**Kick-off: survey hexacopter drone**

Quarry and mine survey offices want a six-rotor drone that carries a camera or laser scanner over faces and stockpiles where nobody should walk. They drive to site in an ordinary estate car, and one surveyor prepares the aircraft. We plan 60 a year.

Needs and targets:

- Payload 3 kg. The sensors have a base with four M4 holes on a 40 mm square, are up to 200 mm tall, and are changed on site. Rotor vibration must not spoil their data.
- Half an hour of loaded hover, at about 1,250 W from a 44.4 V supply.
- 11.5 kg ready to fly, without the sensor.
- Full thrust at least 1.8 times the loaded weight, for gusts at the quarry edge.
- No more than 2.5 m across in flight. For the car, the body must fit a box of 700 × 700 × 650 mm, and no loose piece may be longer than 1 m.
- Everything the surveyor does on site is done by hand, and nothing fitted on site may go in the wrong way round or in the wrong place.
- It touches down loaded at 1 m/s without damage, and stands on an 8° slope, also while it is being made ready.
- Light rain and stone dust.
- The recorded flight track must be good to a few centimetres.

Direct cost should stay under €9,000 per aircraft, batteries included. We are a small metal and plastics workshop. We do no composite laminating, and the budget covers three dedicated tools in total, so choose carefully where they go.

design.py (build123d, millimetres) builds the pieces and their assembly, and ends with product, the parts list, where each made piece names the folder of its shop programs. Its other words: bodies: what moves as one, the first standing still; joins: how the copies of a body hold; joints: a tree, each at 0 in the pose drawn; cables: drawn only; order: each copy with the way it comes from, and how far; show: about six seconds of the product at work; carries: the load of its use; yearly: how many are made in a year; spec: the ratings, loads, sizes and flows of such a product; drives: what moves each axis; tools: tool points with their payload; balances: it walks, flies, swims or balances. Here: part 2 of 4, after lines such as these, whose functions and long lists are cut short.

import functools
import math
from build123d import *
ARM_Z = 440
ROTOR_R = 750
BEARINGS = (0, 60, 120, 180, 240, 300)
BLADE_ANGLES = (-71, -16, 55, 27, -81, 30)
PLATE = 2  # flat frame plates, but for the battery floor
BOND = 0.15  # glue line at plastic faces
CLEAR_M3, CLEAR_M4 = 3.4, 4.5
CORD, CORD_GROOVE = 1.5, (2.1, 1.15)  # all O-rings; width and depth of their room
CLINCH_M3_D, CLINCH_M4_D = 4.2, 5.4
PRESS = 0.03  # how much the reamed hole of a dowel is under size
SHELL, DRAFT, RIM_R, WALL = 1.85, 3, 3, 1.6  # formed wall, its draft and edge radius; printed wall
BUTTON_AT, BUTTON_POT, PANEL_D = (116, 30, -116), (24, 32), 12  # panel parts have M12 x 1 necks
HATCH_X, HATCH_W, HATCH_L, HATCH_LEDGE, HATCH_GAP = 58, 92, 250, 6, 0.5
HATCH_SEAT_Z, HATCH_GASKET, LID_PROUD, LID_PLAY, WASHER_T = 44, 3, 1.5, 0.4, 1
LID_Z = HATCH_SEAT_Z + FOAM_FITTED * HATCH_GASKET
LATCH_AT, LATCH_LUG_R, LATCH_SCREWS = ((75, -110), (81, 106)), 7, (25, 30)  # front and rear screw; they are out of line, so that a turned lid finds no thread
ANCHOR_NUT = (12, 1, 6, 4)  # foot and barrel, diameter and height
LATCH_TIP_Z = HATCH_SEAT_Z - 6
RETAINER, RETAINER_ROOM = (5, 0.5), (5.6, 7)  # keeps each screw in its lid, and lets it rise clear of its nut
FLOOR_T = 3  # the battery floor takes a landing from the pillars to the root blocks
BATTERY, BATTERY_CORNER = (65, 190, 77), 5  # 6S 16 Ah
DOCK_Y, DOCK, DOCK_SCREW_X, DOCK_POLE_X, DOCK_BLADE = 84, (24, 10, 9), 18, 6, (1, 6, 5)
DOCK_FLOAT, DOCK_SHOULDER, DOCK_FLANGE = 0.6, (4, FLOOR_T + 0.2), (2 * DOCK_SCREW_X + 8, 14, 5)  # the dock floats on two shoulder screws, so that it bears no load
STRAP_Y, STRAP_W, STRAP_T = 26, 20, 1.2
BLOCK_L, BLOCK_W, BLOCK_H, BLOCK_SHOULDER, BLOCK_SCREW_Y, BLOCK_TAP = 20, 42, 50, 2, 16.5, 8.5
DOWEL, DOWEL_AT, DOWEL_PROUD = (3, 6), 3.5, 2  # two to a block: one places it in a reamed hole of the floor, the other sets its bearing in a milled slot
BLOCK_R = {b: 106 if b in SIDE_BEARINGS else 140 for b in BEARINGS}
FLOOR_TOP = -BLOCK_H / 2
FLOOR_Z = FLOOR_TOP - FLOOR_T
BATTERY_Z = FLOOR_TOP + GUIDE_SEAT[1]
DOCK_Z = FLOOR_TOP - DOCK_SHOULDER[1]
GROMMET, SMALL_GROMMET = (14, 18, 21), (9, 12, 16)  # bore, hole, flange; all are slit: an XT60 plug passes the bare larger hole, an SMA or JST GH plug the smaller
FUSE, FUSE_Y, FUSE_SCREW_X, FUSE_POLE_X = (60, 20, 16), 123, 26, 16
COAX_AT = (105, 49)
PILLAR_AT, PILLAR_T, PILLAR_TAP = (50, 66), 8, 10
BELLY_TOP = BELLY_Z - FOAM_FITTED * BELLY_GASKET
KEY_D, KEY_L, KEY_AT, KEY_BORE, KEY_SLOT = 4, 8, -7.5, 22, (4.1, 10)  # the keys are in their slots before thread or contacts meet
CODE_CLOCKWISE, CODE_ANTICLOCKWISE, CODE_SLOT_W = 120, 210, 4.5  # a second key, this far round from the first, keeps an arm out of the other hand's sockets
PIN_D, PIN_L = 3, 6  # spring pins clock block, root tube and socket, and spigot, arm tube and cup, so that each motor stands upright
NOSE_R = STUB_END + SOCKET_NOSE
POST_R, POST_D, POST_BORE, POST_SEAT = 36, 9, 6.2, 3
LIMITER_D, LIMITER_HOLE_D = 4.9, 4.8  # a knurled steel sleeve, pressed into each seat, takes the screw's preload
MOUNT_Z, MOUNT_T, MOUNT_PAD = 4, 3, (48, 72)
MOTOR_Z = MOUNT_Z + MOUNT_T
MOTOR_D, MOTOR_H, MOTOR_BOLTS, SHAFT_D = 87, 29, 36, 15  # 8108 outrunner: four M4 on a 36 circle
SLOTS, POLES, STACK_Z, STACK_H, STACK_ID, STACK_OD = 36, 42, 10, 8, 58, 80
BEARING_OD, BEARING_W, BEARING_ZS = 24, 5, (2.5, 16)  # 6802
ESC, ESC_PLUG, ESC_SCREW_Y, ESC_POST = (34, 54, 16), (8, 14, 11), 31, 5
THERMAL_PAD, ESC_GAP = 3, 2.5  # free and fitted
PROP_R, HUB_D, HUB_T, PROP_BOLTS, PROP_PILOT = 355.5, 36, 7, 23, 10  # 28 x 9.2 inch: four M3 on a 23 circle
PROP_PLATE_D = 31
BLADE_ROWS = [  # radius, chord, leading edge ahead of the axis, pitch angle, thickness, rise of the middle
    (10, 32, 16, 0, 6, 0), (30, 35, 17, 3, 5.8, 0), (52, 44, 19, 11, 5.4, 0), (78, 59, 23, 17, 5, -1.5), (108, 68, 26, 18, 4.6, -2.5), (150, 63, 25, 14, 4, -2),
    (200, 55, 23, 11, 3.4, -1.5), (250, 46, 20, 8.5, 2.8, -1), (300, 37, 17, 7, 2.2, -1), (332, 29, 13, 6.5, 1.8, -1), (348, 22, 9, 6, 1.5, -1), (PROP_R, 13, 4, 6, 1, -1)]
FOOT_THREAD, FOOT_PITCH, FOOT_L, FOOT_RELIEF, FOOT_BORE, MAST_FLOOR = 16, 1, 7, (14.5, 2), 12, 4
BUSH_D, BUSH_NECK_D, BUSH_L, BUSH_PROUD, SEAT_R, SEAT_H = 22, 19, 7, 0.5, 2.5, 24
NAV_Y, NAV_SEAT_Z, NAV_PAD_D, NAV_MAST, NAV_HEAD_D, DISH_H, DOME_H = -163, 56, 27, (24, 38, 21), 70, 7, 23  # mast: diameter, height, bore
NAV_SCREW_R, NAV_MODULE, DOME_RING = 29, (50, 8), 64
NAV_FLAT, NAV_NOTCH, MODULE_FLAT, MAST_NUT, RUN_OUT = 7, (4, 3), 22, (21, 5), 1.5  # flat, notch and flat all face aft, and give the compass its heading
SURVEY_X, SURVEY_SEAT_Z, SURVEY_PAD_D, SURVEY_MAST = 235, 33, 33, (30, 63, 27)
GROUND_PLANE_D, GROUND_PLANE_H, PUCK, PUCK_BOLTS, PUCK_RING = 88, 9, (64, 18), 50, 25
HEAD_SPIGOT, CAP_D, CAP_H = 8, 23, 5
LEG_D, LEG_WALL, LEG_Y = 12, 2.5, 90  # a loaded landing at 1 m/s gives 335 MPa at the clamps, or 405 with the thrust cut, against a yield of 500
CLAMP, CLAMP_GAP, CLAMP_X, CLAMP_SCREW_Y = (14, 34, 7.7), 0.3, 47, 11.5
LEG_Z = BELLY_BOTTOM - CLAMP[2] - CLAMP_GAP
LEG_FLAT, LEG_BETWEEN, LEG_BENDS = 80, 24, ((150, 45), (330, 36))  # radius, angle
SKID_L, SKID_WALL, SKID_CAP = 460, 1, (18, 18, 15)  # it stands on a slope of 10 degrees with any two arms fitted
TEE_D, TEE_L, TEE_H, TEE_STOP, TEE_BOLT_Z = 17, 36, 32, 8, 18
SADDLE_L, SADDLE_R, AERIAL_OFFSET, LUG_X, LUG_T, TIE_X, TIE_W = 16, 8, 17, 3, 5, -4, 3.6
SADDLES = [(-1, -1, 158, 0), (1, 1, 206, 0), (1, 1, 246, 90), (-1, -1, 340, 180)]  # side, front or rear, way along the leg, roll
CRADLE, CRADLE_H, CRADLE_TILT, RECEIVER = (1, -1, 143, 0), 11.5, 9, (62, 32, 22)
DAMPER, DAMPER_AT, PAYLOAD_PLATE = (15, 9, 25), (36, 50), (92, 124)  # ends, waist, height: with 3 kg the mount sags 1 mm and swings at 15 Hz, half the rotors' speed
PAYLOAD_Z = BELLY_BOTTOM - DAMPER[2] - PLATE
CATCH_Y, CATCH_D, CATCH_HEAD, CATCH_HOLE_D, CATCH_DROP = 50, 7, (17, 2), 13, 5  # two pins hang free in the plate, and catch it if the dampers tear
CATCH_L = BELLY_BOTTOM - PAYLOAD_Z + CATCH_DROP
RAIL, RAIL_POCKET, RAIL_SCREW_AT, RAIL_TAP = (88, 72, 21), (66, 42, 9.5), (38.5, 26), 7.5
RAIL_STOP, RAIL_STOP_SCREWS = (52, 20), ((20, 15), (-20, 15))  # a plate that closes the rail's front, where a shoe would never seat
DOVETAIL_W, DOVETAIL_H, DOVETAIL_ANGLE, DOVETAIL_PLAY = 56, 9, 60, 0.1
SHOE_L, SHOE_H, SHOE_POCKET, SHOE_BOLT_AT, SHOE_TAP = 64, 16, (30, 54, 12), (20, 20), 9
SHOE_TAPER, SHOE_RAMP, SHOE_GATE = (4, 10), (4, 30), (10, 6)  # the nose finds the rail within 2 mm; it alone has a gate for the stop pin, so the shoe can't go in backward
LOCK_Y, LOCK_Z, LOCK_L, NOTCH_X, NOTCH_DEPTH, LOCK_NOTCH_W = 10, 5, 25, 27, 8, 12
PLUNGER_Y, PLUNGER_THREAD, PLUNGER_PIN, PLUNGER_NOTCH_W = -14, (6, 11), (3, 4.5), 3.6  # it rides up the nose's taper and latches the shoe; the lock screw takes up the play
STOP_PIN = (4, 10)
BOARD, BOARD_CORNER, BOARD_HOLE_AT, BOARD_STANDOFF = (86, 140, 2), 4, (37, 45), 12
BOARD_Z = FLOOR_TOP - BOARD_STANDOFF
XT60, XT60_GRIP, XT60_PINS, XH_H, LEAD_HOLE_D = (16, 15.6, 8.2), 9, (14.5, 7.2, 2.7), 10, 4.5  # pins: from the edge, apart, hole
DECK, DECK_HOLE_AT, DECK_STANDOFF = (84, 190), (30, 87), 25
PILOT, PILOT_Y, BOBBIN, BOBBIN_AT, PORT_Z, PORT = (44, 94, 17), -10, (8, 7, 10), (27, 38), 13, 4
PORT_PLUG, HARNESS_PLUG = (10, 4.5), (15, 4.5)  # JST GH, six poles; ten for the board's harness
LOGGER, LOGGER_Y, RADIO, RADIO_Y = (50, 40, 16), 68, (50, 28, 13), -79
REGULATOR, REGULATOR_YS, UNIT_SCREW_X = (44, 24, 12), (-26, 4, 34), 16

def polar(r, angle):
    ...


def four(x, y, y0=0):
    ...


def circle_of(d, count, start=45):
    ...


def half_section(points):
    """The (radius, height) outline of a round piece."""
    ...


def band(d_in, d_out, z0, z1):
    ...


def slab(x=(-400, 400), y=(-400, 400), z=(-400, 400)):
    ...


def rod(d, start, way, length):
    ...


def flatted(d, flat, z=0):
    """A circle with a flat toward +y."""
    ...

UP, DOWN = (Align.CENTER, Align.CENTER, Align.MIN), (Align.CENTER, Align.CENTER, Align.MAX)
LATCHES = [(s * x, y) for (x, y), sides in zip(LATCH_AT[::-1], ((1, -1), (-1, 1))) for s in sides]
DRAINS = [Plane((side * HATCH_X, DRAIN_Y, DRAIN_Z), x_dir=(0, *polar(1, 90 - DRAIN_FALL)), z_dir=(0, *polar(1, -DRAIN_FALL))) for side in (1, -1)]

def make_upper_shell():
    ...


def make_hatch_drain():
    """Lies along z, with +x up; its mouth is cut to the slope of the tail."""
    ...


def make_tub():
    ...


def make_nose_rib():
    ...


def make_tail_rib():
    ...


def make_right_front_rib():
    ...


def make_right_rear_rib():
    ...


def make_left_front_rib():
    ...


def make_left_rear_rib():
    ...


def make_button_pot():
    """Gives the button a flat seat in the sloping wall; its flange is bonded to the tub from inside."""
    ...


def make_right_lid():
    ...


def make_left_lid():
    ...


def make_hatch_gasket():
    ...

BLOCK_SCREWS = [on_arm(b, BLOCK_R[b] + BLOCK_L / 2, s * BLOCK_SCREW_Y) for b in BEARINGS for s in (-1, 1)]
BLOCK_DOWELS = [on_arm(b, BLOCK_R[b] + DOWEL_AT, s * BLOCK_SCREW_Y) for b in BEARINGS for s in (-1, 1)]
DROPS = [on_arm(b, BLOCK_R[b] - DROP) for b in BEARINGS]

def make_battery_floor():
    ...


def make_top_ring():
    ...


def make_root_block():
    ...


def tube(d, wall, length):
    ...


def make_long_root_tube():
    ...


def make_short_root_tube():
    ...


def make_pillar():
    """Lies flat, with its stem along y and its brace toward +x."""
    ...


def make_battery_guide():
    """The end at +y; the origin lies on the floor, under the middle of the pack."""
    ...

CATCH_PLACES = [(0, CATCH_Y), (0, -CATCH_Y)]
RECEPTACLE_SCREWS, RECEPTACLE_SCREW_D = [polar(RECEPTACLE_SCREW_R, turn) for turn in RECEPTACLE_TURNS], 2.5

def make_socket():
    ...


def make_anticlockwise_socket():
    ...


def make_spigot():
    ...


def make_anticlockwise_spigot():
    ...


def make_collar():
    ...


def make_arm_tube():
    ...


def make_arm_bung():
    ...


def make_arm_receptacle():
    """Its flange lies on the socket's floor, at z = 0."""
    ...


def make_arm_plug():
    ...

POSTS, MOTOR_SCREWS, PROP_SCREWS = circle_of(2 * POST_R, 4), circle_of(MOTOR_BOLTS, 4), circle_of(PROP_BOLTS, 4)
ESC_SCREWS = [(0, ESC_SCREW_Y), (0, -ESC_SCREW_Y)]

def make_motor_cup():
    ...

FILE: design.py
def make_motor_plate():
    with BuildPart() as part:
        with BuildSketch() as outline:
            RectangleRounded(*MOUNT_PAD, 4)
            for angle in (45, 135):
                SlotCenterToCenter(2 * POST_R, 10, rotation=angle)
            Circle(11, mode=Mode.SUBTRACT)
            for places, d in ((MOTOR_SCREWS, CLEAR_M4), (POSTS + ESC_SCREWS, 3)):
                with Locations(places):
                    Circle(d / 2, mode=Mode.SUBTRACT)
        extrude(amount=MOUNT_T)
    return part.part


def make_thermal_pad():
    with BuildPart() as part:
        with BuildSketch():
            RectangleRounded(*ESC[:2], 3)
            with Locations(MOTOR_SCREWS):
                Circle(4.5, mode=Mode.SUBTRACT)
                Rectangle(9, 9, mode=Mode.SUBTRACT)
            with Locations(four(ESC[0] / 2, MOTOR_SCREWS[0][1])):
                Rectangle(9, 9, mode=Mode.SUBTRACT)
        extrude(amount=THERMAL_PAD)
    return part.part


def make_speed_controller():
    """Hangs under z = 0 by its two posts; cooling fins below, and the mated plug of its supply and signal toward the arm."""
    with BuildPart() as part:
        with BuildSketch(Plane.XY.offset(-ESC_GAP)):
            RectangleRounded(*ESC[:2], 3)
        extrude(amount=-ESC[2])
        with Locations((0, 0, -ESC_GAP - ESC[2])), GridLocations(0, 6, 1, 8):
            Box(ESC[0], 3, 3, align=UP, mode=Mode.SUBTRACT)
        with Locations((-ESC[0] / 2, 0, -ESC_GAP - 1)):
            Box(*ESC_PLUG, align=(Align.MAX, Align.CENTER, Align.MAX))
        with Locations(ESC_SCREWS):
            Box(9, 9, ESC_POST, align=DOWN)
            Cylinder(CLEAR_M3 / 2, ESC_POST, align=DOWN, mode=Mode.SUBTRACT)
    return part.part


def make_motor_base():
    top = BEARING_ZS[1] + BEARING_W
    with BuildPart() as part:
        revolve(half_section([(12, 0), (27, 0), (27, 4), (22, 6.5), (14.5, 6.5), (14.5, top), (BEARING_OD / 2, top), (BEARING_OD / 2, BEARING_ZS[1]), (11, BEARING_ZS[1]),
                              (11, BEARING_ZS[0] + BEARING_W), (BEARING_OD / 2, BEARING_ZS[0] + BEARING_W)]), Axis.Z)
        with PolarLocations(29, 3, 90, 270):
            Cylinder(7, 7, align=UP, mode=Mode.SUBTRACT)
        with Locations((26, 0, 0)):
            Box(6, 12, 4, align=UP)
        with BuildSketch(Plane.XY.offset(STACK_Z)):
            Circle(STACK_ID / 2)
            Circle(STACK_ID / 2 - 1.5, mode=Mode.SUBTRACT)
            with PolarLocations(21, 6):
                Rectangle(14, 2.5)
        extrude(amount=STACK_H)
        with Locations(MOTOR_SCREWS):
            Cylinder(2, 6.5, align=UP, mode=Mode.SUBTRACT)
    return part.part


TOOTH_W, TOOTH_ROOT, TOOTH_TIP = 2.4, STACK_ID / 2 + 2, STACK_OD / 2 - 1.2


def make_motor_stator():
    with BuildPart() as part:
        with BuildSketch(Plane.XY.offset(STACK_Z)):
            Circle(TOOTH_ROOT)
            Circle(STACK_ID / 2, mode=Mode.SUBTRACT)
            with PolarLocations(0, SLOTS):
                Polygon((TOOTH_ROOT - 1, -TOOTH_W / 2), (TOOTH_TIP, -TOOTH_W / 2), (STACK_OD / 2, -2.7), (STACK_OD / 2, 2.7), (TOOTH_TIP, TOOTH_W / 2), (TOOTH_ROOT - 1, TOOTH_W / 2), align=None)
        extrude(amount=STACK_H)
    return part.part


def make_motor_winding():
    with BuildPart() as coil:
        with BuildSketch(Plane.YZ.offset(TOOTH_ROOT + 0.3)):
            with Locations((0, STACK_Z + STACK_H / 2)):
                SlotOverall(STACK_H + 5, 5, rotation=90)
                Rectangle(TOOTH_W, STACK_H, mode=Mode.SUBTRACT)
        extrude(amount=TOOTH_TIP - TOOTH_ROOT - 0.5)
    with BuildPart() as part:
        with PolarLocations(0, SLOTS):
            add(coil.part)
        revolve(band(2 * TOOTH_ROOT - 1, 2 * TOOTH_ROOT + 3, STACK_Z - 2, STACK_Z - 0.5), Axis.Z)
    return part.part


YOKE_R, BELL_TOP = MOTOR_D / 2 - 1.3, 26


def make_motor_bell():
    shaft, shoulder = SHAFT_D / 2, BEARING_ZS[1] + BEARING_W
    with BuildPart() as part:
        revolve(half_section([(5.5, 0.5), (shaft, 0.5), (shaft, 1.5), (shaft - 0.4, 1.5), (shaft - 0.4, BEARING_ZS[0]), (shaft, BEARING_ZS[0]), (shaft, shoulder), (8.9, shoulder), (8.9, 22),
                              (16, 22), (16, 23.5), (YOKE_R, 22.5), (YOKE_R, 6), (MOTOR_D / 2, 6), (MOTOR_D / 2, BELL_TOP - 2.5), (MOTOR_D / 2 - 2, BELL_TOP - 0.5), (18, BELL_TOP + 0.5), (16, MOTOR_H),
                              (PROP_PILOT / 2, MOTOR_H), (PROP_PILOT / 2, MOTOR_H + 5), (PROP_PILOT / 2 - 0.5, MOTOR_H + 5.5), (0, MOTOR_H + 5.5), (0, 24), (5.5, 24)]), Axis.Z)
        with BuildSketch(Plane.XY.offset(shoulder)) as windows:
            Circle(YOKE_R - 3)
            Circle(20, mode=Mode.SUBTRACT)
            with PolarLocations(30, 6):
                Rectangle(24, 5, mode=Mode.SUBTRACT)
            fillet(windows.vertices(), 3)
        extrude(amount=10, mode=Mode.SUBTRACT)
        with Locations([(x, y, MOTOR_H) for x, y in PROP_SCREWS]):
            Cylinder(1.5, 7, align=DOWN, mode=Mode.SUBTRACT)
    return part.part


def make_motor_magnets():
    with BuildPart() as part:
        revolve(band(STACK_OD + 1, 2 * YOKE_R, STACK_Z - 1, STACK_Z + STACK_H + 2), Axis.Z)
        with Locations((0, 0, STACK_Z - 1)), PolarLocations(YOKE_R - 1, POLES):
            Box(4, 1, STACK_H + 2, align=UP, mode=Mode.SUBTRACT)
    return part.part


def make_bearing_outer_ring():
    return tube(BEARING_OD, 3, BEARING_W)


def make_bearing_inner_ring():
    return tube(SHAFT_D + 2.9, 1.45, BEARING_W)


def make_motor_circlip():
    with BuildPart() as part:
        add(tube(SHAFT_D + 2.8, 1.8, 1))
        Box(SHAFT_D, 3, 1, align=(Align.MIN, Align.CENTER, Align.MIN), mode=Mode.SUBTRACT)
    return part.part


def aerofoil(radius, chord, ahead, pitch, thickness, rise):
    """A cambered blade section that leads toward +y."""
    nose_up = Plane((radius, 0, HUB_T / 2 + rise), x_dir=(0, 1, 0), z_dir=(1, 0, 0)) * Location((ahead - chord / 2, 0, 0), pitch)
    camber = 0.04 * chord * min(pitch / 6, 1)
    stations = (1, 0.8, 0.55, 0.3, 0.12, 0.03)
    point = lambda s, way: Vector((0.5 - s) * chord, camber * (4 * s * (1 - s) - 0.7) + way * (1.3 * thickness * math.sqrt(s) * (1 - s) + 0.25 * s), 0)
    round_the_nose = [point(s, 1) for s in stations] + [point(0, 0)] + [point(s, -1) for s in stations[::-1]]
    turns = [-math.sqrt(s) for s in stations] + [0] + [math.sqrt(s) for s in stations[::-1]]
    return nose_up * Wire([Edge.make_spline(round_the_nose, parameters=turns), Edge.make_line(round_the_nose[-1], round_the_nose[0])])


@functools.cache
def make_propeller_anticlockwise():
    blade = Solid.make_loft([aerofoil(*row) for row in BLADE_ROWS])
    with BuildPart() as part:
        Cylinder(HUB_D / 2, HUB_T, align=UP)
        add([blade, blade.rotate(Axis.Z, 180)])
        Cylinder(PROP_PILOT / 2 + 0.03, HUB_T, align=UP, mode=Mode.SUBTRACT)
        with Locations(PROP_SCREWS):
            Cylinder(1.6, HUB_T, align=UP, mode=Mode.SUBTRACT)
    return part.part


def make_propeller_clockwise():
    return mirror(make_propeller_anticlockwise(), Plane.XZ)


def make_propeller_plate():
    with BuildPart() as part:
        with BuildSketch():
            Circle(PROP_PLATE_D / 2)
            Circle(PROP_PILOT / 2, mode=Mode.SUBTRACT)
            with Locations(PROP_SCREWS):
                Circle(CLEAR_M3 / 2, mode=Mode.SUBTRACT)
        extrude(amount=PLATE)
    return part.part


# ======== Antennas on top: each stands on z = 0, the shoulder that meets its bush or seat
FOOT = [(FOOT_THREAD / 2 - 0.7, -FOOT_L), (FOOT_THREAD / 2, 0.7 - FOOT_L), (FOOT_THREAD / 2, 0)]
BUSH_OUTSIDE = [(BUSH_NECK_D / 2 - 0.3, 0), (BUSH_NECK_D / 2, -0.3), (BUSH_NECK_D / 2, -BUSH_PROUD - SHELL), (BUSH_D / 2, -BUSH_PROUD - SHELL), (BUSH_D / 2, -BUSH_L)]
BUSH_INSIDE = [(FOOT_THREAD / 2, -BUSH_L), (FOOT_THREAD / 2, 0)]
CAP_OUTSIDE = FOOT + [(CAP_D / 2, 0), (CAP_D / 2, CAP_H - 1), (CAP_D / 2 - 1, CAP_H)]
CAP_SLOT = (2, 1.5)


def mast_outside(d, height, bore):
    return FOOT + [(d / 2, 0), (d / 2, height - 0.3), (d / 2 - 0.3, height)]


def mast_inside(d, height, bore):
    return [(bore / 2 + 0.3, height), (bore / 2, height - 0.3), (bore / 2, MAST_FLOOR), (FOOT_BORE / 2, MAST_FLOOR), (FOOT_BORE / 2, -FOOT_L)]


def threaded_foot(points):
    with BuildPart() as part:
        revolve(half_section(points), Axis.Z)
        revolve(band(FOOT_RELIEF[0], FOOT_THREAD + 1, -FOOT_RELIEF[1], 0), Axis.Z, mode=Mode.SUBTRACT)
    return part.part


def make_navigation_mast():
    """It is held by a nut and never turned: the flat of its foot lies in the shell, and the dish's lug in its notch."""
    width, depth = NAV_NOTCH
    with BuildPart() as part:
        revolve(half_section(mast_outside(*NAV_MAST) + mast_inside(*NAV_MAST)), Axis.Z)
        add(slab(y=(NAV_FLAT, FOOT_THREAD), z=(-FOOT_L, 0)), mode=Mode.SUBTRACT)
        with BuildSketch(Plane.XZ):
            with Locations((0, NAV_MAST[1])):
                SlotCenterToCenter(2 * depth, width, rotation=90)
        extrude(amount=-NAV_MAST[0], mode=Mode.SUBTRACT)
    return part.part


def make_mast_nut():
    d, height = MAST_NUT
    with BuildPart() as part:
        add(tube(d, (d - FOOT_THREAD) / 2, height))
        with Locations((0, 0, height)):
            Box(d, 2.5, 1.5, align=DOWN, mode=Mode.SUBTRACT)
    return part.part


def make_survey_mast():
    return threaded_foot(mast_outside(*SURVEY_MAST) + mast_inside(*SURVEY_MAST))


def make_blanking_cap():
    with BuildPart() as part:
        add(threaded_foot(CAP_OUTSIDE + [(0, CAP_H), (0, -FOOT_L)]))
        with Locations((0, 0, CAP_H)):
            Box(CAP_D, *CAP_SLOT, align=DOWN, mode=Mode.SUBTRACT)
    return part.part


def make_antenna_bush():
    with BuildPart() as part:
        revolve(half_section(BUSH_OUTSIDE + BUSH_INSIDE), Axis.Z)
    return part.part


PLANE_SPIGOT_R, PLANE_T, PLANE_BORE = SURVEY_MAST[2] / 2 - 0.05, 2.5, 23
PLANE_OUTSIDE = [(PLANE_SPIGOT_R - 0.4, -HEAD_SPIGOT), (PLANE_SPIGOT_R, 0.4 - HEAD_SPIGOT), (PLANE_SPIGOT_R, 0), (SURVEY_MAST[0] / 2 + 1, 0), (21, GROUND_PLANE_H - PLANE_T),
                 (GROUND_PLANE_D / 2 - 0.5, GROUND_PLANE_H - PLANE_T), (GROUND_PLANE_D / 2, GROUND_PLANE_H - PLANE_T + 0.5), (GROUND_PLANE_D / 2, GROUND_PLANE_H - 0.5), (GROUND_PLANE_D / 2 - 0.5, GROUND_PLANE_H)]
PLANE_INSIDE = [(PUCK_RING / 2 + CORD, GROUND_PLANE_H), (PUCK_RING / 2 + CORD, GROUND_PLANE_H - CORD_GROOVE[1]), (PLANE_BORE / 2, GROUND_PLANE_H - CORD_GROOVE[1]), (PLANE_BORE / 2, -HEAD_SPIGOT)]
PUCK_SCREWS, NAV_SCREWS = circle_of(PUCK_BOLTS, 4), circle_of(2 * NAV_SCREW_R, 3, 90)


def make_ground_plane():
    with BuildPart() as part:
        revolve(half_section(PLANE_OUTSIDE + PLANE_INSIDE), Axis.Z)
        with Locations([(x, y, GROUND_PLANE_H) for x, y in PUCK_SCREWS]):
            Cylinder(CLEAR_M3 / 2, PLANE_T, align=DOWN, mode=Mode.SUBTRACT)
    return part.part


def make_survey_antenna():
    with BuildPart() as part:
        Cylinder(PUCK[0] / 2, PUCK[1], align=UP)
        fillet(part.edges().sort_by(Axis.Z)[-1], 8)
        with Locations(PUCK_SCREWS):
            Cylinder(1.5, 6, align=UP, mode=Mode.SUBTRACT)
    return part.part


def make_navigation_dish():
    r, spigot = NAV_HEAD_D / 2, NAV_MAST[2] / 2 - BOND
    with BuildPart() as part:
        with BuildSketch(Plane.XZ):
            with BuildLine():
                Polyline((r - 6, 0), (spigot, 0), (spigot, 0.5 - HEAD_SPIGOT), (spigot - 0.5, -HEAD_SPIGOT), (spigot - 2, -HEAD_SPIGOT), (spigot - 2, DISH_H), (r, DISH_H), (r, 6))
                RadiusArc((r, 6), (r - 6, 0), 6)
            make_face()
        revolve(axis=Axis.Z)
        extrude(flatted(NAV_MODULE[0] + 4 * BOND, MODULE_FLAT + BOND, 2), DISH_H, mode=Mode.SUBTRACT)
        revolve(band(DOME_RING + CORD - CORD_GROOVE[0], DOME_RING + CORD + CORD_GROOVE[0], DISH_H - CORD_GROOVE[1], DISH_H), Axis.Z, mode=Mode.SUBTRACT)
        add(slab((0.1 - NAV_NOTCH[0] / 2, NAV_NOTCH[0] / 2 - 0.1), (spigot - 1, NAV_MAST[0] / 2), (-NAV_NOTCH[1], 0)))
        with Locations(NAV_SCREWS):
            Cylinder(1.25, DISH_H, align=UP, mode=Mode.SUBTRACT)
            Cylinder(2.4, DISH_H - 3.5, align=UP, mode=Mode.SUBTRACT)
    return part.part


def dome_section(inset=0):
    r, h = NAV_HEAD_D / 2 - inset, DOME_H - inset
    with BuildSketch(Plane.XZ) as section:
        with BuildLine():
            Spline((r, 0), (r - 3, 8 - inset / 2), (20, 15.5 - inset), (9, h - 1.5), (0, h), tangents=((0, 1), (-1, 0)))
            Polyline((0, h), (0, 0), (r, 0))
        make_face()
    return section.sketch


def make_navigation_dome():
    with BuildPart() as part:
        revolve(dome_section(), Axis.Z)
        revolve(dome_section(WALL), Axis.Z, mode=Mode.SUBTRACT)
        revolve(band(DOME_RING - 2, NAV_HEAD_D - WALL, 0, WALL), Axis.Z)  # the rim that presses the O-ring
        with BuildPart() as bosses:
            with Locations(NAV_SCREWS):
                Cylinder(3.5, DOME_H, align=UP)
            revolve(dome_section(WALL / 2), Axis.Z, mode=Mode.INTERSECT)
        with Locations(NAV_SCREWS):
            Cylinder(0.85, 7, align=UP, mode=Mode.SUBTRACT)
    return part.part


def make_navigation_module():
    with BuildPart() as part:
        extrude(flatted(NAV_MODULE[0], MODULE_FLAT), NAV_MODULE[1])
        Box(25, 25, NAV_MODULE[1] + 4, align=UP)
    return part.part


# ======== Landing gear
def along_leg(way):
    """x, z and the slope in degrees, this far along the right half of an arch from its middle."""
    x, z, slope = 0, LEG_Z, 0
    for straight, (radius, angle) in zip((LEG_FLAT, LEG_BETWEEN, math.inf), (*LEG_BENDS, (1, 0))):
        step = min(way, straight)
        x, z, way = x + polar(step, slope)[0], z - polar(step, slope)[1], way - step
        turn = min(math.degrees(way / radius), angle)
        chord = polar(2 * radius * math.sin(math.radians(turn / 2)), slope + turn / 2)
        x, z, slope, way = x + chord[0], z - chord[1], slope + turn, way - radius * math.radians(turn)
    return x, z, slope


BEND_LENGTHS = [radius * math.radians(angle) for radius, angle in LEG_BENDS]
LEG_KNOTS = [LEG_FLAT, LEG_FLAT + BEND_LENGTHS[0], LEG_FLAT + BEND_LENGTHS[0] + LEG_BETWEEN, LEG_FLAT + LEG_BETWEEN + sum(BEND_LENGTHS)]
SKID_Z = SKID_CAP[0] / 2 - ARM_Z
FOOT_SLOPE = sum(angle for radius, angle in LEG_BENDS)
SKID_WAY = LEG_KNOTS[-1] + (along_leg(LEG_KNOTS[-1])[1] - SKID_Z) / math.sin(math.radians(FOOT_SLOPE))
LEG_END = SKID_WAY - TEE_STOP
SKID_X = along_leg(SKID_WAY)[0]
CROSS_BOLT_D = 3.2


def make_leg_arch():
    spot = lambda way: (math.copysign(along_leg(abs(way))[0], way), along_leg(abs(way))[1])
    knots = [-LEG_END, *(-way for way in LEG_KNOTS[::-1]), *LEG_KNOTS, LEG_END]
    with BuildPart() as part:
        with BuildLine(Plane.XZ) as path:
            for k, (a, b) in enumerate(zip(knots, knots[1:])):
                ThreePointArc(spot(a), spot((a + b) / 2), spot(b)) if k % 2 else Line(spot(a), spot(b))
        with BuildSketch(Plane(path.line @ 0, z_dir=path.line % 0)):
            Circle(LEG_D / 2)
            Circle(LEG_D / 2 - LEG_WALL, mode=Mode.SUBTRACT)
        sweep(path=path.line)
        for side in (1, -1):
            x, z = spot(side * (SKID_WAY - TEE_BOLT_Z))
            add(rod(CROSS_BOLT_D, (x, -LEG_D, z), (0, 1, 0), 2 * LEG_D), mode=Mode.SUBTRACT)
    return part.part


def make_leg_clamp():
    """One half; the leg's axis lies along x at z = 0."""
    with BuildPart() as part:
        with BuildSketch(Plane.XY.offset(-CLAMP_GAP)):
            RectangleRounded(*CLAMP[:2], 3)
            with GridLocations(0, 2 * CLAMP_SCREW_Y, 1, 2):
                Circle(CLEAR_M4 / 2, mode=Mode.SUBTRACT)
        extrude(amount=-CLAMP[2])
        Cylinder(LEG_D / 2, CLAMP[1], rotation=(0, 90, 0), mode=Mode.SUBTRACT)
    return part.part


def make_skid():
    with BuildPart() as part:
        with Locations((0, 0, -SKID_L / 2)):
            add(tube(LEG_D, SKID_WALL, SKID_L))
        with Locations((0, 0, LEG_Y), (0, 0, -LEG_Y)):
            Cylinder(CROSS_BOLT_D / 2, 2 * LEG_D, rotation=(0, 90, 0), mode=Mode.SUBTRACT)
    return part.part


def make_tee():
    """The skid runs along y, and the leg comes down z."""
    bore = LEG_D / 2 + 0.1
    with BuildPart() as part:
        Cylinder(TEE_D / 2, TEE_L, rotation=(90, 0, 0))
        Cylinder(TEE_D / 2 - 0.5, TEE_H, align=UP)
        chamfer([*part.faces().sort_by(Axis.Y)[0].edges(), *part.faces().sort_by(Axis.Y)[-1].edges(), *part.faces().sort_by(Axis.Z)[-1].edges()], 0.6)
        for place, turn in (((0, 0, 0), (0, 90, 0)), ((0, 0, TEE_BOLT_Z), (90, 0, 0))):
            with Locations(Location(place, turn)):
                Cylinder(4, TEE_D + 1)
                Cylinder(CLEAR_M3 / 2, TEE_D + 1, mode=Mode.SUBTRACT)
        Cylinder(bore, TEE_L, rotation=(90, 0, 0), mode=Mode.SUBTRACT)
        revolve(half_section([(0, TEE_STOP), (bore, TEE_STOP), (bore, TEE_H - 0.4), (bore + 0.4, TEE_H), (0, TEE_H)]), Axis.Z, mode=Mode.SUBTRACT)
    return part.part


def make_skid_cap():
    d, length, depth = SKID_CAP
    with BuildPart() as part:
        with Locations((0, 0, length - depth)):
            Cylinder(d / 2, length, align=DOWN)
        fillet(part.edges().sort_by(Axis.Z)[-1], 3)
        Cylinder(0.97 * LEG_D / 2, depth, align=DOWN, mode=Mode.SUBTRACT)
    return part.part


def half_sleeve():
    """What lies on a leg: the leg runs along x, and z points away from it."""
    with BuildSketch(Plane.YZ) as section:
        Circle(SADDLE_R)
        Circle(LEG_D / 2 + 0.1, mode=Mode.SUBTRACT)
        split(bisect_by=Plane.XZ, keep=Keep.BOTTOM)
    return section.sketch


def make_aerial_saddle():
    with BuildPart() as part:
        extrude(half_sleeve(), SADDLE_L / 2, both=True)
        with BuildSketch(Plane.YZ.offset(LUG_X)):
            with Locations((0, AERIAL_OFFSET)):
                Circle(6)
                Rectangle(12, AERIAL_OFFSET - 4, align=(Align.CENTER, Align.MAX))
                Circle(3.15, mode=Mode.SUBTRACT)
            Circle(SADDLE_R - 1, mode=Mode.SUBTRACT)
        extrude(amount=LUG_T)
    return part.part


CRADLE_TOP = Location((0, 0, CRADLE_H), (0, CRADLE_TILT, 0))


def make_receiver_cradle():
    with BuildPart() as part:
        extrude(half_sleeve(), SADDLE_L / 2, both=True)
        with Locations(CRADLE_TOP):
            Box(2 * SADDLE_L - 4, RECEIVER[1] - 6, WALL, align=DOWN)
            with Locations((3, 0, 0)):
                Box(8, 6, CRADLE_H - SADDLE_R + 1, align=DOWN)
        Cylinder(LEG_D / 2 + 0.1, 2 * SADDLE_L, rotation=(0, 90, 0), mode=Mode.SUBTRACT)
    return part.part


def make_cable_tie(tail=2):
    under = LEG_D / 2 + 0.13
    with BuildPart() as part:
        with BuildSketch(Plane.YZ.offset(TIE_X)):
            for grow, mode in ((1, Mode.ADD), (0, Mode.SUBTRACT)):
                with BuildLine():
                    upper, lower = CenterArc((0, 0), SADDLE_R + grow, 0, 180), CenterArc((0, 0), under + grow, 220, 100)
                    Line(upper @ 1, lower @ 0), Line(lower @ 1, upper @ 0)
                make_face(mode=mode)
            with Locations((-SADDLE_R - 0.5, 0)):
                Rectangle(3.5, 4, align=(Align.MAX, Align.CENTER))
                with Locations((-2, 0)):
                    Rectangle(1, 2 + tail, align=(Align.CENTER, Align.MIN))
        extrude(amount=TIE_W / 2, both=True)
    return part.part


STUD_D, STUD_L = 6, 11  # bulkhead stud of aerials and lamp


def rod_aerial(d, length, base_d, base_l):
    with BuildPart() as part:
        revolve(half_section([(0, -STUD_L), (STUD_D / 2, -STUD_L), (STUD_D / 2, 0), (base_d / 2, 0), (base_d / 2, base_l), (d / 2, base_l + 3), (d / 2 - 0.3, length), (0, length)]), Axis.Z)
        fillet(part.faces().sort_by(Axis.Z)[-1].edges(), d / 4)
    return part.part


def make_long_aerial():
    return rod_aerial(10, 152, 12, 22)


def make_short_aerial():
    return rod_aerial(10, 128, 15, 22)


def make_white_aerial():
    return rod_aerial(9, 72, 10, 8)


def make_leg_lamp():
    return rod_aerial(11, 24, 12, 4)


FILTER = (14, 34)


def make_aerial_filter():
    with BuildPart() as part:
        Cylinder(FILTER[0] / 2, FILTER[1], align=UP)
        chamfer(part.edges().filter_by(GeomType.CIRCLE), 1)
        Cylinder(STUD_D / 2, 7, align=UP, mode=Mode.SUBTRACT)
    return part.part


# ======== Payload mount
RAIL_SCREWS, SHOE_BOLTS = four(*RAIL_SCREW_AT), four(*SHOE_BOLT_AT)
RAIL_SIDE_THREADS, SHOE_NOTCHES = ((LOCK_Y, 4), (PLUNGER_Y, PLUNGER_THREAD[0])), ((LOCK_Y, LOCK_NOTCH_W), (PLUNGER_Y, PLUNGER_NOTCH_W))
FLARE = 1 / math.tan(math.radians(DOVETAIL_ANGLE))
STOP_PIN_Y = (SHOE_POCKET[1] - STOP_PIN[0]) / 2  # it meets the tail end of the shoe's pocket

def make_payload_plate():
    with BuildPart() as part:
        with BuildSketch():
            RectangleRounded(*PAYLOAD_PLATE, 8)
            RectangleRounded(RAIL_POCKET[0] - 10, RAIL_POCKET[1], 8, mode=Mode.SUBTRACT)
            with Locations(four(*DAMPER_AT) + RAIL_SCREWS):
                Circle(CLEAR_M4 / 2, mode=Mode.SUBTRACT)
            with Locations(CATCH_PLACES):
                Circle(CATCH_HOLE_D / 2, mode=Mode.SUBTRACT)
        extrude(amount=PLATE)
    return part.part


CATCH_OUTSIDE = [(CATCH_D / 2 - 0.3, 0), (CATCH_D / 2, -0.3), (CATCH_D / 2, -CATCH_L), (CATCH_HEAD[0] / 2, -CATCH_L), (CATCH_HEAD[0] / 2, -CATCH_L - CATCH_HEAD[1])]


def make_catch_pin():
    with BuildPart() as part:
        revolve(half_section([(0, 0), *CATCH_OUTSIDE, (0, CATCH_OUTSIDE[-1][1])]), Axis.Z)
        add([rod(4, (0, 0, 0), (0, 0, -1), PILLAR_TAP), rod(3.3, (0, 0, 0), (0, 0, -1), PILLAR_TAP + 2)], mode=Mode.SUBTRACT)
    return part.part


def make_payload_rail():
    mouth, roof = DOVETAIL_W / 2, DOVETAIL_W / 2 + DOVETAIL_H * FLARE
    with BuildPart() as part:
        with BuildSketch():
            RectangleRounded(*RAIL[:2], 3)
        extrude(amount=RAIL[2])
        with BuildSketch(Plane.XZ):
            Polygon((-mouth, 0), (mouth, 0), (roof, DOVETAIL_H), (-roof, DOVETAIL_H), align=None)
        extrude(amount=RAIL[1], both=True, mode=Mode.SUBTRACT)
        with BuildSketch(Plane.XY.offset(RAIL[2])):
            RectangleRounded(*RAIL_POCKET[:2], 6)
        extrude(amount=-RAIL_POCKET[2], mode=Mode.SUBTRACT)
        for x, y in RAIL_SCREWS:
            add([rod(4, (x, y, RAIL[2]), (0, 0, -1), RAIL_TAP), rod(3.3, (x, y, RAIL[2]), (0, 0, -1), RAIL_TAP + 2)], mode=Mode.SUBTRACT)
        add([rod(d, (0, y, LOCK_Z), (-1, 0, 0), RAIL[0] / 2) for y, d in RAIL_SIDE_THREADS], mode=Mode.SUBTRACT)
        add(rod(STOP_PIN[0] - PRESS, (0, STOP_PIN_Y, 0), (0, 0, 1), RAIL[2]), mode=Mode.SUBTRACT)
        for x, z in RAIL_STOP_SCREWS:
            add([rod(4, (x, -RAIL[1] / 2, z), (0, 1, 0), RAIL_TAP), rod(3.3, (x, -RAIL[1] / 2, z), (0, 1, 0), RAIL_TAP + 2)], mode=Mode.SUBTRACT)
    return part.part


def make_rail_stop():
    """Lies flat; y is the height above the rail's underside."""
    with BuildPart() as part:
        with BuildSketch():
            RectangleRounded(*RAIL_STOP, 3, align=(Align.CENTER, Align.MIN))
            with Locations(*RAIL_STOP_SCREWS):
                Circle(CLEAR_M4 / 2, mode=Mode.SUBTRACT)
        extrude(amount=PLATE)
    return part.part


SHOE_TOP = DOVETAIL_H - 0.3
SHOE_LAND = 1


def shoe_half_width(z):
    return DOVETAIL_W / 2 - DOVETAIL_PLAY + z * FLARE


def shoe_flank(beyond=0):
    """The right flank's widest line, from the tail to the tapered nose, run on beyond both ends."""
    half, end, (taper, run) = shoe_half_width(SHOE_TOP - SHOE_LAND), SHOE_L / 2 + beyond, SHOE_TAPER
    return [(half, end), (half, run - SHOE_L / 2), (half - taper * (run + beyond) / run, -end)]


def make_payload_shoe():
    """In the rail's coordinates. The sensor bolts on from below by four M4 on a 40 square."""
    bottom, flank, (ramp, ramp_angle) = SHOE_TOP - SHOE_H, shoe_flank(SHOE_H), SHOE_RAMP
    with BuildPart() as part:
        with BuildSketch(Plane.XY.offset(SHOE_TOP - SHOE_LAND)) as widest:
            Polygon(*[(-x, y) for x, y in flank], *flank[::-1], align=None)
        extrude(amount=SHOE_LAND)
        extrude(widest.sketch, SHOE_LAND - SHOE_H, taper=90 - DOVETAIL_ANGLE)
        add(slab(y=(-SHOE_L / 2, SHOE_L / 2)), mode=Mode.INTERSECT)
        with BuildSketch(Plane.YZ):
            Polygon((-SHOE_L / 2, SHOE_TOP), (-SHOE_L / 2, SHOE_TOP - ramp * math.tan(math.radians(ramp_angle))), (ramp - SHOE_L / 2, SHOE_TOP), align=None)
        extrude(amount=DOVETAIL_W, both=True, mode=Mode.SUBTRACT)
        with BuildSketch(Plane.XY.offset(SHOE_TOP)):
            RectangleRounded(*SHOE_POCKET[:2], 6)
        extrude(amount=-SHOE_POCKET[2], mode=Mode.SUBTRACT)
        with Locations((0, -SHOE_L / 2, SHOE_TOP)):
            Box(SHOE_GATE[0], SHOE_L / 2, SHOE_GATE[1], align=DOWN, mode=Mode.SUBTRACT)
        with BuildSketch(Plane.XY.offset(SHOE_TOP)):
            for y, width in SHOE_NOTCHES:
                with Locations((-NOTCH_X, y)):
                    RectangleRounded(20, width, 1.5, align=(Align.MAX, Align.CENTER))
        extrude(amount=-NOTCH_DEPTH, mode=Mode.SUBTRACT)
        for x, y in SHOE_BOLTS:
            add([rod(4, (x, y, bottom), (0, 0, 1), SHOE_TAP), rod(3.3, (x, y, bottom), (0, 0, 1), SHOE_TAP + 2)], mode=Mode.SUBTRACT)
    return part.part


PLUNGER_HEX, PLUNGER_KNOB = (8, 4), (12, 13)


def make_plunger_body():
    """Its hexagon seats on z = 0; the spring is inside."""
    (d, length), (flats, high) = PLUNGER_THREAD, PLUNGER_HEX
    with BuildPart() as part:
        with BuildSketch():
            RegularPolygon(flats / 2, 6, major_radius=False)
        extrude(amount=high)
        Cylinder(d / 2, length, align=DOWN)
        Cylinder(PLUNGER_PIN[0] / 2 + 0.02, 2 * length, mode=Mode.SUBTRACT)
    return part.part


def make_plunger_pin():
    r, tip, seat, (knob, high) = PLUNGER_PIN[0] / 2, -PLUNGER_THREAD[1] - PLUNGER_PIN[1], PLUNGER_HEX[1], PLUNGER_KNOB
    with BuildPart() as part:
        revolve(half_section([(0, tip), (r - 0.4, tip), (r, tip + 0.4), (r, seat), (knob / 3, seat), (knob / 3, seat + high - 5), (knob / 2, seat + high - 3),
                              (knob / 2, seat + high - 1), (knob / 2 - 1, seat + high), (0, seat + high)]), Axis.Z)
    return part.part


# ======== Bought units
def make_battery():
    with BuildPart() as part:
        Box(*BATTERY, align=UP)
        fillet(part.edges().filter_by(Axis.Z) + part.faces().sort_by(Axis.Z)[-1].edges(), BATTERY_CORNER)
        with Locations((0, DOCK_Y)):
            Box(DOCK[0] + 0.4, DOCK[1] + 0.4, DOCK[2] + 1, align=UP, mode=Mode.SUBTRACT)
            with GridLocations(2 * DOCK_POLE_X, 0, 2, 1):
                Box(DOCK_BLADE[0], DOCK_BLADE[1] + 1, DOCK[2] + DOCK_BLADE[2] + 1, align=UP, mode=Mode.SUBTRACT)
        with Locations((0, 0, BATTERY[2])), GridLocations(0, 130, 1, 2):  # finger grips
            Box(40, 16, 8, align=DOWN, mode=Mode.SUBTRACT)
    return part.part


def make_battery_dock():
    """Its flange hangs under the floor, at z = 0, and has a hole for a shoulder screw at each end."""
    top = BATTERY_Z + DOCK[2] - DOCK_Z
    with BuildPart() as part:
        with BuildSketch():
            RectangleRounded(*DOCK[:2], 2)
        extrude(amount=top)
        chamfer(part.faces().sort_by(Axis.Z)[-1].edges(), 1.6)
        with Locations((0, 0, top)), GridLocations(2 * DOCK_POLE_X, 0, 2, 1):
            Box(*DOCK_BLADE, align=UP)
        with BuildSketch():
            RectangleRounded(*DOCK_FLANGE[:2], 3)
            with GridLocations(2 * DOCK_SCREW_X, 0, 2, 1):
                Circle(1.5, mode=Mode.SUBTRACT)
        extrude(amount=-DOCK_FLANGE[2])
        with GridLocations(2 * DOCK_POLE_X, 0, 2, 1):
            Cylinder(4, 12, align=DOWN)
    return part.part


def make_main_fuse():
    """A bolt-down fuse in its covered holder, which hangs under z = 0."""
    with BuildPart() as part:
        with BuildSketch():
            RectangleRounded(*FUSE[:2], 4)
        extrude(amount=-FUSE[2])
        chamfer(part.faces().sort_by(Axis.Z)[0].edges(), 1.5)
        with GridLocations(2 * FUSE_POLE_X, 0, 2, 1):
            Cylinder(5, FUSE[2] + 4, align=DOWN)
        with GridLocations(2 * FUSE_SCREW_X, 0, 2, 1):
            Cylinder(1.5, 8, align=DOWN, mode=Mode.SUBTRACT)
    return part.part


def make_battery_strap():
    height = BATTERY_Z + BATTERY[2] - FLOOR_Z
    with BuildPart() as part:
        with BuildSketch(Plane.XZ) as loop:
            with Locations((0, height / 2)):
                Rectangle(BATTERY[0] + 2 * STRAP_T, height + 2 * STRAP_T)
                Rectangle(BATTERY[0], height, mode=Mode.SUBTRACT)
            fillet(loop.vertices().group_by(Axis.Y)[-1], BATTERY_CORNER + STRAP_T)
            fillet(loop.vertices().filter_by(lambda v: abs(v.Y - height) < 0.01), BATTERY_CORNER)
            with Locations((0, height + STRAP_T)):
                Rectangle(30, 2 * STRAP_T)
        extrude(amount=STRAP_W / 2, both=True)
    return part.part


def case(size, ports=(), screwed=True):
    """An electronic unit standing on z = 0, with its mated plugs (place and size) and two M3 holes in its base."""
    with BuildPart() as part:
        with BuildSketch():
            RectangleRounded(*size[:2], 3)
        extrude(amount=size[2])
        chamfer(part.faces().sort_by(Axis.Z)[-1].edges(), 1)
        for place, plug in ports:
            with Locations(place):
                Box(*plug)
        if screwed:
            with GridLocations(2 * UNIT_SCREW_X, 0, 2, 1):
                Cylinder(1.5, 6, align=UP, mode=Mode.SUBTRACT)
    return part.part


SIDE_PORTS, END_PORTS = (-20, 0, 20), (-13, 0, 13)


def make_flight_controller():
    ports = [((s * PILOT[0] / 2, y, PORT_Z), (2 * PORT, *PORT_PLUG)) for s in (1, -1) for y in SIDE_PORTS] + [((x, s * PILOT[1] / 2, PORT_Z), (PORT_PLUG[0], 2 * PORT, PORT_PLUG[1])) for s in (1, -1) for x in END_PORTS]
    harness = ((-PILOT[0] / 2, SIDE_PORTS[2], PORT_Z), (2 * PORT, *HARNESS_PLUG))
    with BuildPart() as part:
        add(case(PILOT, [*ports, harness], screwed=False))
        add(case((38, 38, PILOT[2] + 14), screwed=False))
        with BuildSketch():
            with GridLocations(0, 2 * BOBBIN_AT[1], 1, 2):
                SlotCenterToCenter(2 * BOBBIN_AT[0], 9)
            with Locations(four(*BOBBIN_AT)):
                Circle(1.6, mode=Mode.SUBTRACT)
        extrude(amount=PLATE)
    return part.part


def end_ports(size):
    return [((s * size[0] / 2, 0, size[2] / 2), (2 * PORT, 7, 6)) for s in (1, -1)]


def make_survey_logger():
    return case(LOGGER, end_ports(LOGGER) + [((END_PORTS[-1], 0, LOGGER[2]), (10, 5, 1))])


def make_telemetry_radio():
    return case(RADIO, end_ports(RADIO) + [((END_PORTS[-1], -5, RADIO[2]), (10, 5, 1))])


def make_regulator():
    return case(REGULATOR, end_ports(REGULATOR))


def make_control_receiver():
    return case(RECEIVER, end_ports(RECEIVER)[1:], screwed=False)


def keyed_outline(width, height):
    """The XT60's section across x, with its two bevelled corners beside the minus pole."""
    with BuildSketch(Plane.YZ) as outline:
        with Locations((0, XT60[2] / 2)):
            Rectangle(width, height)
        chamfer(outline.vertices().group_by(Axis.X)[0], 2)
    return outline.sketch


def make_power_socket():
    """Lies on the board, with its mouth at x = 0."""
    with BuildPart() as part:
        extrude(keyed_outline(*XT60[1:]), XT60[0], dir=(-1, 0, 0))
        extrude(keyed_outline(XT60[1] - 2, XT60[2] - 2), 7, dir=(-1, 0, 0), mode=Mode.SUBTRACT)
    return part.part


def make_power_plug():
    with BuildPart() as part:
        extrude(keyed_outline(*XT60[1:]), XT60_GRIP, dir=(1, 0, 0))
        extrude(keyed_outline(XT60[1] - 1.96, XT60[2] - 1.96), 7, dir=(-1, 0, 0))
    return part.part


def header(poles, upright=True):
    """A JST XH header with its plug."""
    with BuildPart() as part:
        if upright:
            Box(2.5 * poles + 2.4, 5.8, 7, align=UP)
            Box(2.5 * poles + 0.8, 4.2, XH_H, align=UP)
        else:
            Box(11.5, 2.5 * poles + 2.4, 6, align=(Align.MAX, Align.CENTER, Align.MIN))
            with Locations((0, 0, 3)):
                Box(6, 2.5 * poles + 0.8, 4.2)
    return part.part


def make_current_sensor():
    with BuildPart() as part:
        with BuildSketch():
            RectangleRounded(26, 26, 6)
            Circle(7, mode=Mode.SUBTRACT)
        extrude(amount=9)
    return part.part


def panel_part(head_d, head_h, neck_l, knob=None):
    with BuildPart() as part:
        Cylinder(head_d / 2, head_h, align=UP)
        chamfer(part.edges().sort_by(Axis.Z)[-1], 0.8)
        Cylinder(PANEL_D / 2, neck_l, align=DOWN)
        if knob:
            Cylinder(knob[0] / 2, knob[1], align=UP)
            fillet(part.edges().sort_by(Axis.Z)[-1], 1.5)
    return part.part


BUTTON_NECK, SOCKET_NECK = 16, 8


def make_grommet(bore, hole, flange, sheet=PLATE):
    with BuildPart() as part:
        revolve(half_section([(bore / 2, -1.5), (flange / 2, -1.5), (flange / 2, 0), (hole / 2, 0), (hole / 2, sheet), (flange / 2, sheet), (flange / 2, sheet + 1.5), (bore / 2, sheet + 1.5)]), Axis.Z)
    return part.part


def make_cable_seal(holes):
    """A blind grommet, pierced to grip each of its cables, and slit to take them in from the side."""
    with BuildPart() as part:
        add(make_grommet(0, *SMALL_GROMMET[1:]))
        for x, y, d in holes:
            with Locations((x, y)):
                Cylinder(d / 2, 4 * PLATE, mode=Mode.SUBTRACT)
    return part.part


def make_mast_grommet():
    with BuildPart() as part:
        revolve(half_section([(1.7, -FOOT_L), (FOOT_BORE / 2 + 0.2, -FOOT_L), (FOOT_BORE / 2 + 0.2, MAST_FLOOR), (8, MAST_FLOOR), (8, MAST_FLOOR + 1.5), (1.7, MAST_FLOOR + 1.5)]), Axis.Z)
    return part.part


def make_damper(d, waist, height, thread, depth):
    with BuildPart() as part:
        with BuildSketch(Plane.XZ):
            with BuildLine():
                Polyline((d / 2, 1), (d / 2, 0), (0, 0), (0, height), (d / 2, height), (d / 2, height - 1))
                ThreePointArc((d / 2, height - 1), (waist / 2, height / 2), (d / 2, 1))
            make_face()
        revolve(axis=Axis.Z)
        add([rod(thread, (0, 0, 0), (0, 0, 1), depth), rod(thread, (0, 0, height), (0, 0, -1), depth)], mode=Mode.SUBTRACT)
    return part.part


# ======== Standard parts
@functools.cache
def make_button_screw(d, length):
    head, high, key = 1.9 * d, 0.55 * d, {2.5: 1.5, 3: 2, 4: 2.5}[d]
    with BuildPart() as part:
        with BuildSketch(Plane.XZ):
            with BuildLine():
                Polyline((0.39 * d, high), (0, high), (0, -length), (0.38 * d, -length), (d / 2, 0.12 * d - length), (d / 2, 0), (head / 2, 0), (head / 2, 0.08 * d))
                RadiusArc((head / 2, 0.08 * d), (0.39 * d, high), -0.9 * d)
            make_face()
        revolve(axis=Axis.Z)
        with BuildSketch(Plane.XY.offset(high)):
            RegularPolygon(key / 2, 6, major_radius=False)
        extrude(amount=-0.6 * high, mode=Mode.SUBTRACT)
    return part.part


def make_tapping_screw(d, length):
    head, high = 1.9 * d, 0.83 * d
    with BuildPart() as part:
        revolve(half_section([(0, -length), (0.1 * d, -length), (d / 2, 0.8 * d - length), (d / 2, 0), (head / 2, 0), (head / 2, 0.58 * high), (0.33 * head, high), (0, high)]), Axis.Z)
        with Locations((0, 0, high)):
            for turn in (0, 90):
                Box(d, 0.22 * d, high / 2, rotation=(0, 0, turn), align=DOWN, mode=Mode.SUBTRACT)
    return part.part


def make_knurled_screw(d, length):
    with BuildPart() as part:
        revolve(half_section([(0, -length), (d / 2 - 0.4, -length), (d / 2, 0.4 - length), (d / 2, 0), (d, 0), (d, 1.6 * d), (2 * d, 1.6 * d), (2 * d, 2.4 * d), (0, 2.4 * d)]), Axis.Z)
        with Locations((0, 0, 2 * d)), PolarLocations(2 * d, 18):
            Box(0.2 * d, 0.2 * d, d, rotation=(0, 0, 45), mode=Mode.SUBTRACT)
    return part.part


def make_dock_screw():
    (shoulder, length), thread_l = DOCK_SHOULDER, 4
    with BuildPart() as part:
        revolve(half_section([(0, -length - thread_l), (1.5, -length - thread_l), (1.5, -length), (shoulder / 2, -length), (shoulder / 2, 0), (shoulder, 0), (shoulder, 2), (0, 2)]), Axis.Z)
        with BuildSketch(Plane.XY.offset(2)):
            RegularPolygon(1, 6, major_radius=False)
        extrude(amount=-1.5, mode=Mode.SUBTRACT)
    return part.part


def make_spring_pin():
    with BuildPart() as part:
        add(tube(PIN_D, PIN_D / 5, PIN_L))
        Box(PIN_D, 0.3, PIN_L, align=(Align.MIN, Align.CENTER, Align.MIN), mode=Mode.SUBTRACT)
    return part.part


def make_nut(d, flats, high, ring=0):
    with BuildPart() as part:
        with BuildSketch():
            RegularPolygon(flats / 2, 6, major_radius=False)
        extrude(amount=high)
        if ring:
            Cylinder(0.46 * flats, high + ring, align=UP)
        Cylinder(d / 2, high + ring, align=UP, mode=Mode.SUBTRACT)
    return part.part


def make_clinch_nut(d, shank, body, high):
    with BuildPart() as part:
        revolve(half_section([(d / 2, -0.9), (shank / 2, -0.9), (shank / 2, 0), (body / 2, 0), (body / 2, high), (d / 2, high)]), Axis.Z)
    return part.part


def make_anchor_nut():
    foot_d, foot_t, d, height = ANCHOR_NUT
    with BuildPart() as part:
        revolve(half_section([(1.5, 0), (foot_d / 2, 0), (foot_d / 2, -foot_t), (d / 2, -foot_t), (d / 2, -height), (1.5, -height)]), Axis.Z)
    return part.part


def make_dowel(d, length):
    with BuildPart() as part:
        Cylinder(d / 2, length, align=UP)
        chamfer(part.edges().filter_by(GeomType.CIRCLE), d / 10)
    return part.part


def make_o_ring(bore):
    with BuildPart() as part:
        Torus((bore + CORD) / 2, CORD / 2)
    return part.part


# ======== Places
def at(x=0, y=0, z=0, turn=(0, 0, 0)):
    return Location((x, y, ARM_Z + z), turn)


FLIP = (180, 0, 0)
ARMS = [at(turn=(0, 0, b)) for b in BEARINGS]
CUPS = [arm * Pos(ROTOR_R, 0, 0) for arm in ARMS]
MOTORS = [cup * Pos(0, 0, MOTOR_Z) for cup in CUPS]
ROTORS = [at(*polar(ROTOR_R, b), MOTOR_Z, (0, 0, blade)) for b, blade in zip(BEARINGS, BLADE_ANGLES)]
CLOCKWISE = [k % 2 == 0 for k in range(len(BEARINGS))]


def radial(bearing, r):
    """z points out along the arm, and -x up."""
    return at(turn=(0, 0, bearing)) * Location((r, 0, 0), (0, 90, 0))


CODES = [CODE_CLOCKWISE if hand else CODE_ANTICLOCKWISE for hand in CLOCKWISE]
KEY_PLACES = [radial(b, NOSE_R + KEY_AT) * Rot(0, 0, turn) * Location((0.3 - KEY_BORE / 2, 0, 0), (0, -90, 0)) for b, code in zip(BEARINGS, CODES) for turn in (0, code)]


def on_board(x, y, way=0):
    """The parts hang under the board."""
    return at(x, y, BOARD_Z - BOARD[2], (0, 0, way)) * Rot(*FLIP)


def on_leg(side, end, way, roll):
    """x points down the leg, and z away from it."""
    x, z, slope = along_leg(way)
    return at(side * x, end * LEG_Y, z, (0, 0, 0 if side > 0 else 180)) * Rot(0, slope, 0) * Rot(roll, 0, 0)


SADDLE_PLACES = [on_leg(*saddle) for saddle in SADDLES]
LUG_FRONTS = [place * Location((LUG_X + LUG_T, 0, AERIAL_OFFSET), (0, 90, 0)) for place in SADDLE_PLACES]
LUG_BACKS = [place * Location((LUG_X, 0, AERIAL_OFFSET), (0, -90, 0)) for place in SADDLE_PLACES]
RECEIVER_PLACE = on_leg(*CRADLE) * CRADLE_TOP
TEES = [at(side * SKID_X, end * LEG_Y, SKID_Z, (0, 0, 0 if side > 0 else 180)) * Rot(0, FOOT_SLOPE - 90, 0) for side in (1, -1) for end in (1, -1)]
TEE_BOLTS = [tee * bolt for tee in TEES for bolt in (Rot(0, 90, 0), Location((0, 0, TEE_BOLT_Z), (90, 0, 0)))]
SKIDS = [at(side * SKID_X, 0, SKID_Z, (0, side * (FOOT_SLOPE - 90), 0)) * Rot(90, 0, 0) for side in (1, -1)]
RAIL_Z = PAYLOAD_Z - RAIL[2]
PLUNGER_PLACE = at(-RAIL[0] / 2, PLUNGER_Y, RAIL_Z + LOCK_Z, (0, -90, 0))
NAV_HEAD_Z, PLANE_Z = NAV_SEAT_Z + NAV_MAST[1], SURVEY_SEAT_Z + SURVEY_MAST[1]
PANEL_NUT = (PANEL_D, 15, 2.5)

if __name__ == "__main__":
    m3x5, m3x6, m3x8, m3x16, m3x25 = (make_button_screw(3, length) for length in (5, 6, 8, 16, 25))
    m4x8, m4x10, m4x20 = (make_button_screw(4, length) for length in (8, 10, 20))
    root_block, pillar, long_root, short_root = make_root_block(), make_pillar(), make_long_root_tube(), make_short_root_tube()
    socket, spigot, collar, arm_tube, receptacle, plug = make_socket(), make_spigot(), make_collar(), make_arm_tube(), make_arm_receptacle(), make_arm_plug()
    other_socket, other_spigot, bung, receptacle_screw = make_anticlockwise_socket(), make_anticlockwise_spigot(), make_arm_bung(), make_button_screw(RECEPTACLE_SCREW_D, 8)
    collar_ring, spigot_ring, key, pin, dowel = make_o_ring(37), make_o_ring(32), make_dowel(KEY_D, KEY_L), make_spring_pin(), make_dowel(*DOWEL)
    limiter, catch_pin = tube(LIMITER_D, (LIMITER_D - CLEAR_M3) / 2, POST_SEAT), make_catch_pin()
    cup, motor_plate, thermal_pad, controller = make_motor_cup(), make_motor_plate(), make_thermal_pad(), make_speed_controller()
    base, stator, winding, bell, magnets = make_motor_base(), make_motor_stator(), make_motor_winding(), make_motor_bell(), make_motor_magnets()
    outer_ring, inner_ring, circlip, propeller_plate = make_bearing_outer_ring(), make_bearing_inner_ring(), make_motor_circlip(), make_propeller_plate()
    clockwise, anticlockwise = make_propeller_clockwise(), make_propeller_anticlockwise()
    hatch_gasket, anchor_nut, battery, dock, strap, guide = make_hatch_gasket(), make_anchor_nut(), make_battery(), make_battery_dock(), make_battery_strap(), make_battery_guide()
    front_latch, rear_latch = (make_knurled_screw(3, length) for length in LATCH_SCREWS)
    hatch_washer, retainer, drain = tube(6, 1.45, WASHER_T), tube(RETAINER[0], (RETAINER[0] - 3) / 2, RETAINER[1]), make_hatch_drain()
    dock_screw, guide_screw = make_dock_screw(), make_tapping_screw(2.9, 9.5)
    grommet, small_grommet, bush, dome_screw = make_grommet(*GROMMET, FLOOR_T), make_grommet(*SMALL_GROMMET), make_antenna_bush(), make_tapping_screw(2.2, 9.5)
    board_standoff, deck_standoff = (tube(CLINCH_M3_D, 0.6, length) for length in (BOARD_STANDOFF, DECK_STANDOFF))
    power_socket, power_plug, signal_header, feed_header = make_power_socket(), make_power_plug(), header(2, upright=False), header(2)
    clinch_m4, lock_nut, stud_nut, panel_nut = make_clinch_nut(4, CLINCH_M4_D, 7.9, 2), make_nut(3, 5.5, 2.4, 1.6), make_nut(STUD_D, 10, 3), make_nut(*PANEL_NUT)
    regulator, bobbin, damper = make_regulator(), make_damper(*BOBBIN, 3, 4), make_damper(*DAMPER, 4, 7)
    arch, clamp, skid, tee, skid_cap, saddle, tie = make_leg_arch(), make_leg_clamp(), make_skid(), make_tee(), make_skid_cap(), make_aerial_saddle(), make_cable_tie()
    assembly = Compound(children=[
        at() * make_tub(),  # Tub-1
        at() * make_upper_shell(),  # Upper shell-1
        at() * make_nose_rib(),  # Nose rib-1
        at() * make_tail_rib(),  # Tail rib-1
        at() * make_right_front_rib(),  # Right front rib-1
        at() * make_right_rear_rib(),  # Right rear rib-1
        at() * make_left_front_rib(),  # Left front rib-1
        at() * make_left_rear_rib(),  # Left rear rib-1
        at() * make_button_pot(),  # Button pot-1
        at() * make_right_lid(),  # Right lid-1
        at() * make_left_lid(),  # Left lid-1
        *[at(s * HATCH_X, 0, LID_Z - HATCH_GASKET) * hatch_gasket for s in (1, -1)],  # Hatch gasket
        *[at(x, y, HATCH_SEAT_Z - SHELL) * anchor_nut for x, y in LATCHES],  # Anchor nut
        *[at(s * LATCH_AT[0][0], LATCH_AT[0][1], LATCH_TIP_Z + LATCH_SCREWS[0]) * front_latch for s in (1, -1)],  # Front hatch screw
        *[at(s * LATCH_AT[1][0], LATCH_AT[1][1], LATCH_TIP_Z + LATCH_SCREWS[1]) * rear_latch for s in (1, -1)],  # Rear hatch screw
        *[at(s * x, y, LATCH_TIP_Z + screw - WASHER_T) * hatch_washer for (x, y), screw in zip(LATCH_AT, LATCH_SCREWS) for s in (1, -1)],  # Hatch washer
        *[at(x, y, HATCH_SEAT_Z + RETAINER[1]) * retainer for x, y in LATCHES],  # Screw retainer
        *[at() * place.location * drain for place in DRAINS],  # Hatch drain
        at(*BUTTON_AT, (0, 90, 0)) * panel_part(19, 6, BUTTON_NECK, (15, 14)),  # Safety button-1
        at(*BUTTON_AT, (0, -90, 0)) * Pos(0, 0, 3) * panel_nut,  # Button nut-1
        at(z=FLOOR_Z) * make_battery_floor(),  # Battery floor-1
        at(z=BLOCK_H / 2) * make_top_ring(),  # Top ring-1
        *[radial(b, BLOCK_R[b]) * root_block for b in BEARINGS],  # Root block
        *[at(x, y, FLOOR_TOP - DOWEL_PROUD) * dowel for x, y in BLOCK_DOWELS],  # Block dowel
        *[at(x, y, FLOOR_Z, FLIP) * m4x10 for x, y in BLOCK_SCREWS],  # Floor screw
        *[at(x, y, BLOCK_H / 2 + PLATE) * m4x8 for x, y in BLOCK_SCREWS],  # Ring screw
        *[at(x, y, FLOOR_Z) * grommet for x, y in DROPS],  # Floor grommet
        at(*COAX_AT, FLOOR_Z) * make_grommet(*SMALL_GROMMET, FLOOR_T),  # Floor coax grommet-1
        at(*COAX_AT, BLOCK_H / 2) * small_grommet,  # Coax grommet-1
        *[at(x, y, BELLY_TOP, (0, 0, math.copysign(90, y))) * Rot(90, 0, 0) * Pos(0, 0, -PILLAR_T / 2) * pillar for x, y in four(*PILLAR_AT)],  # Pillar
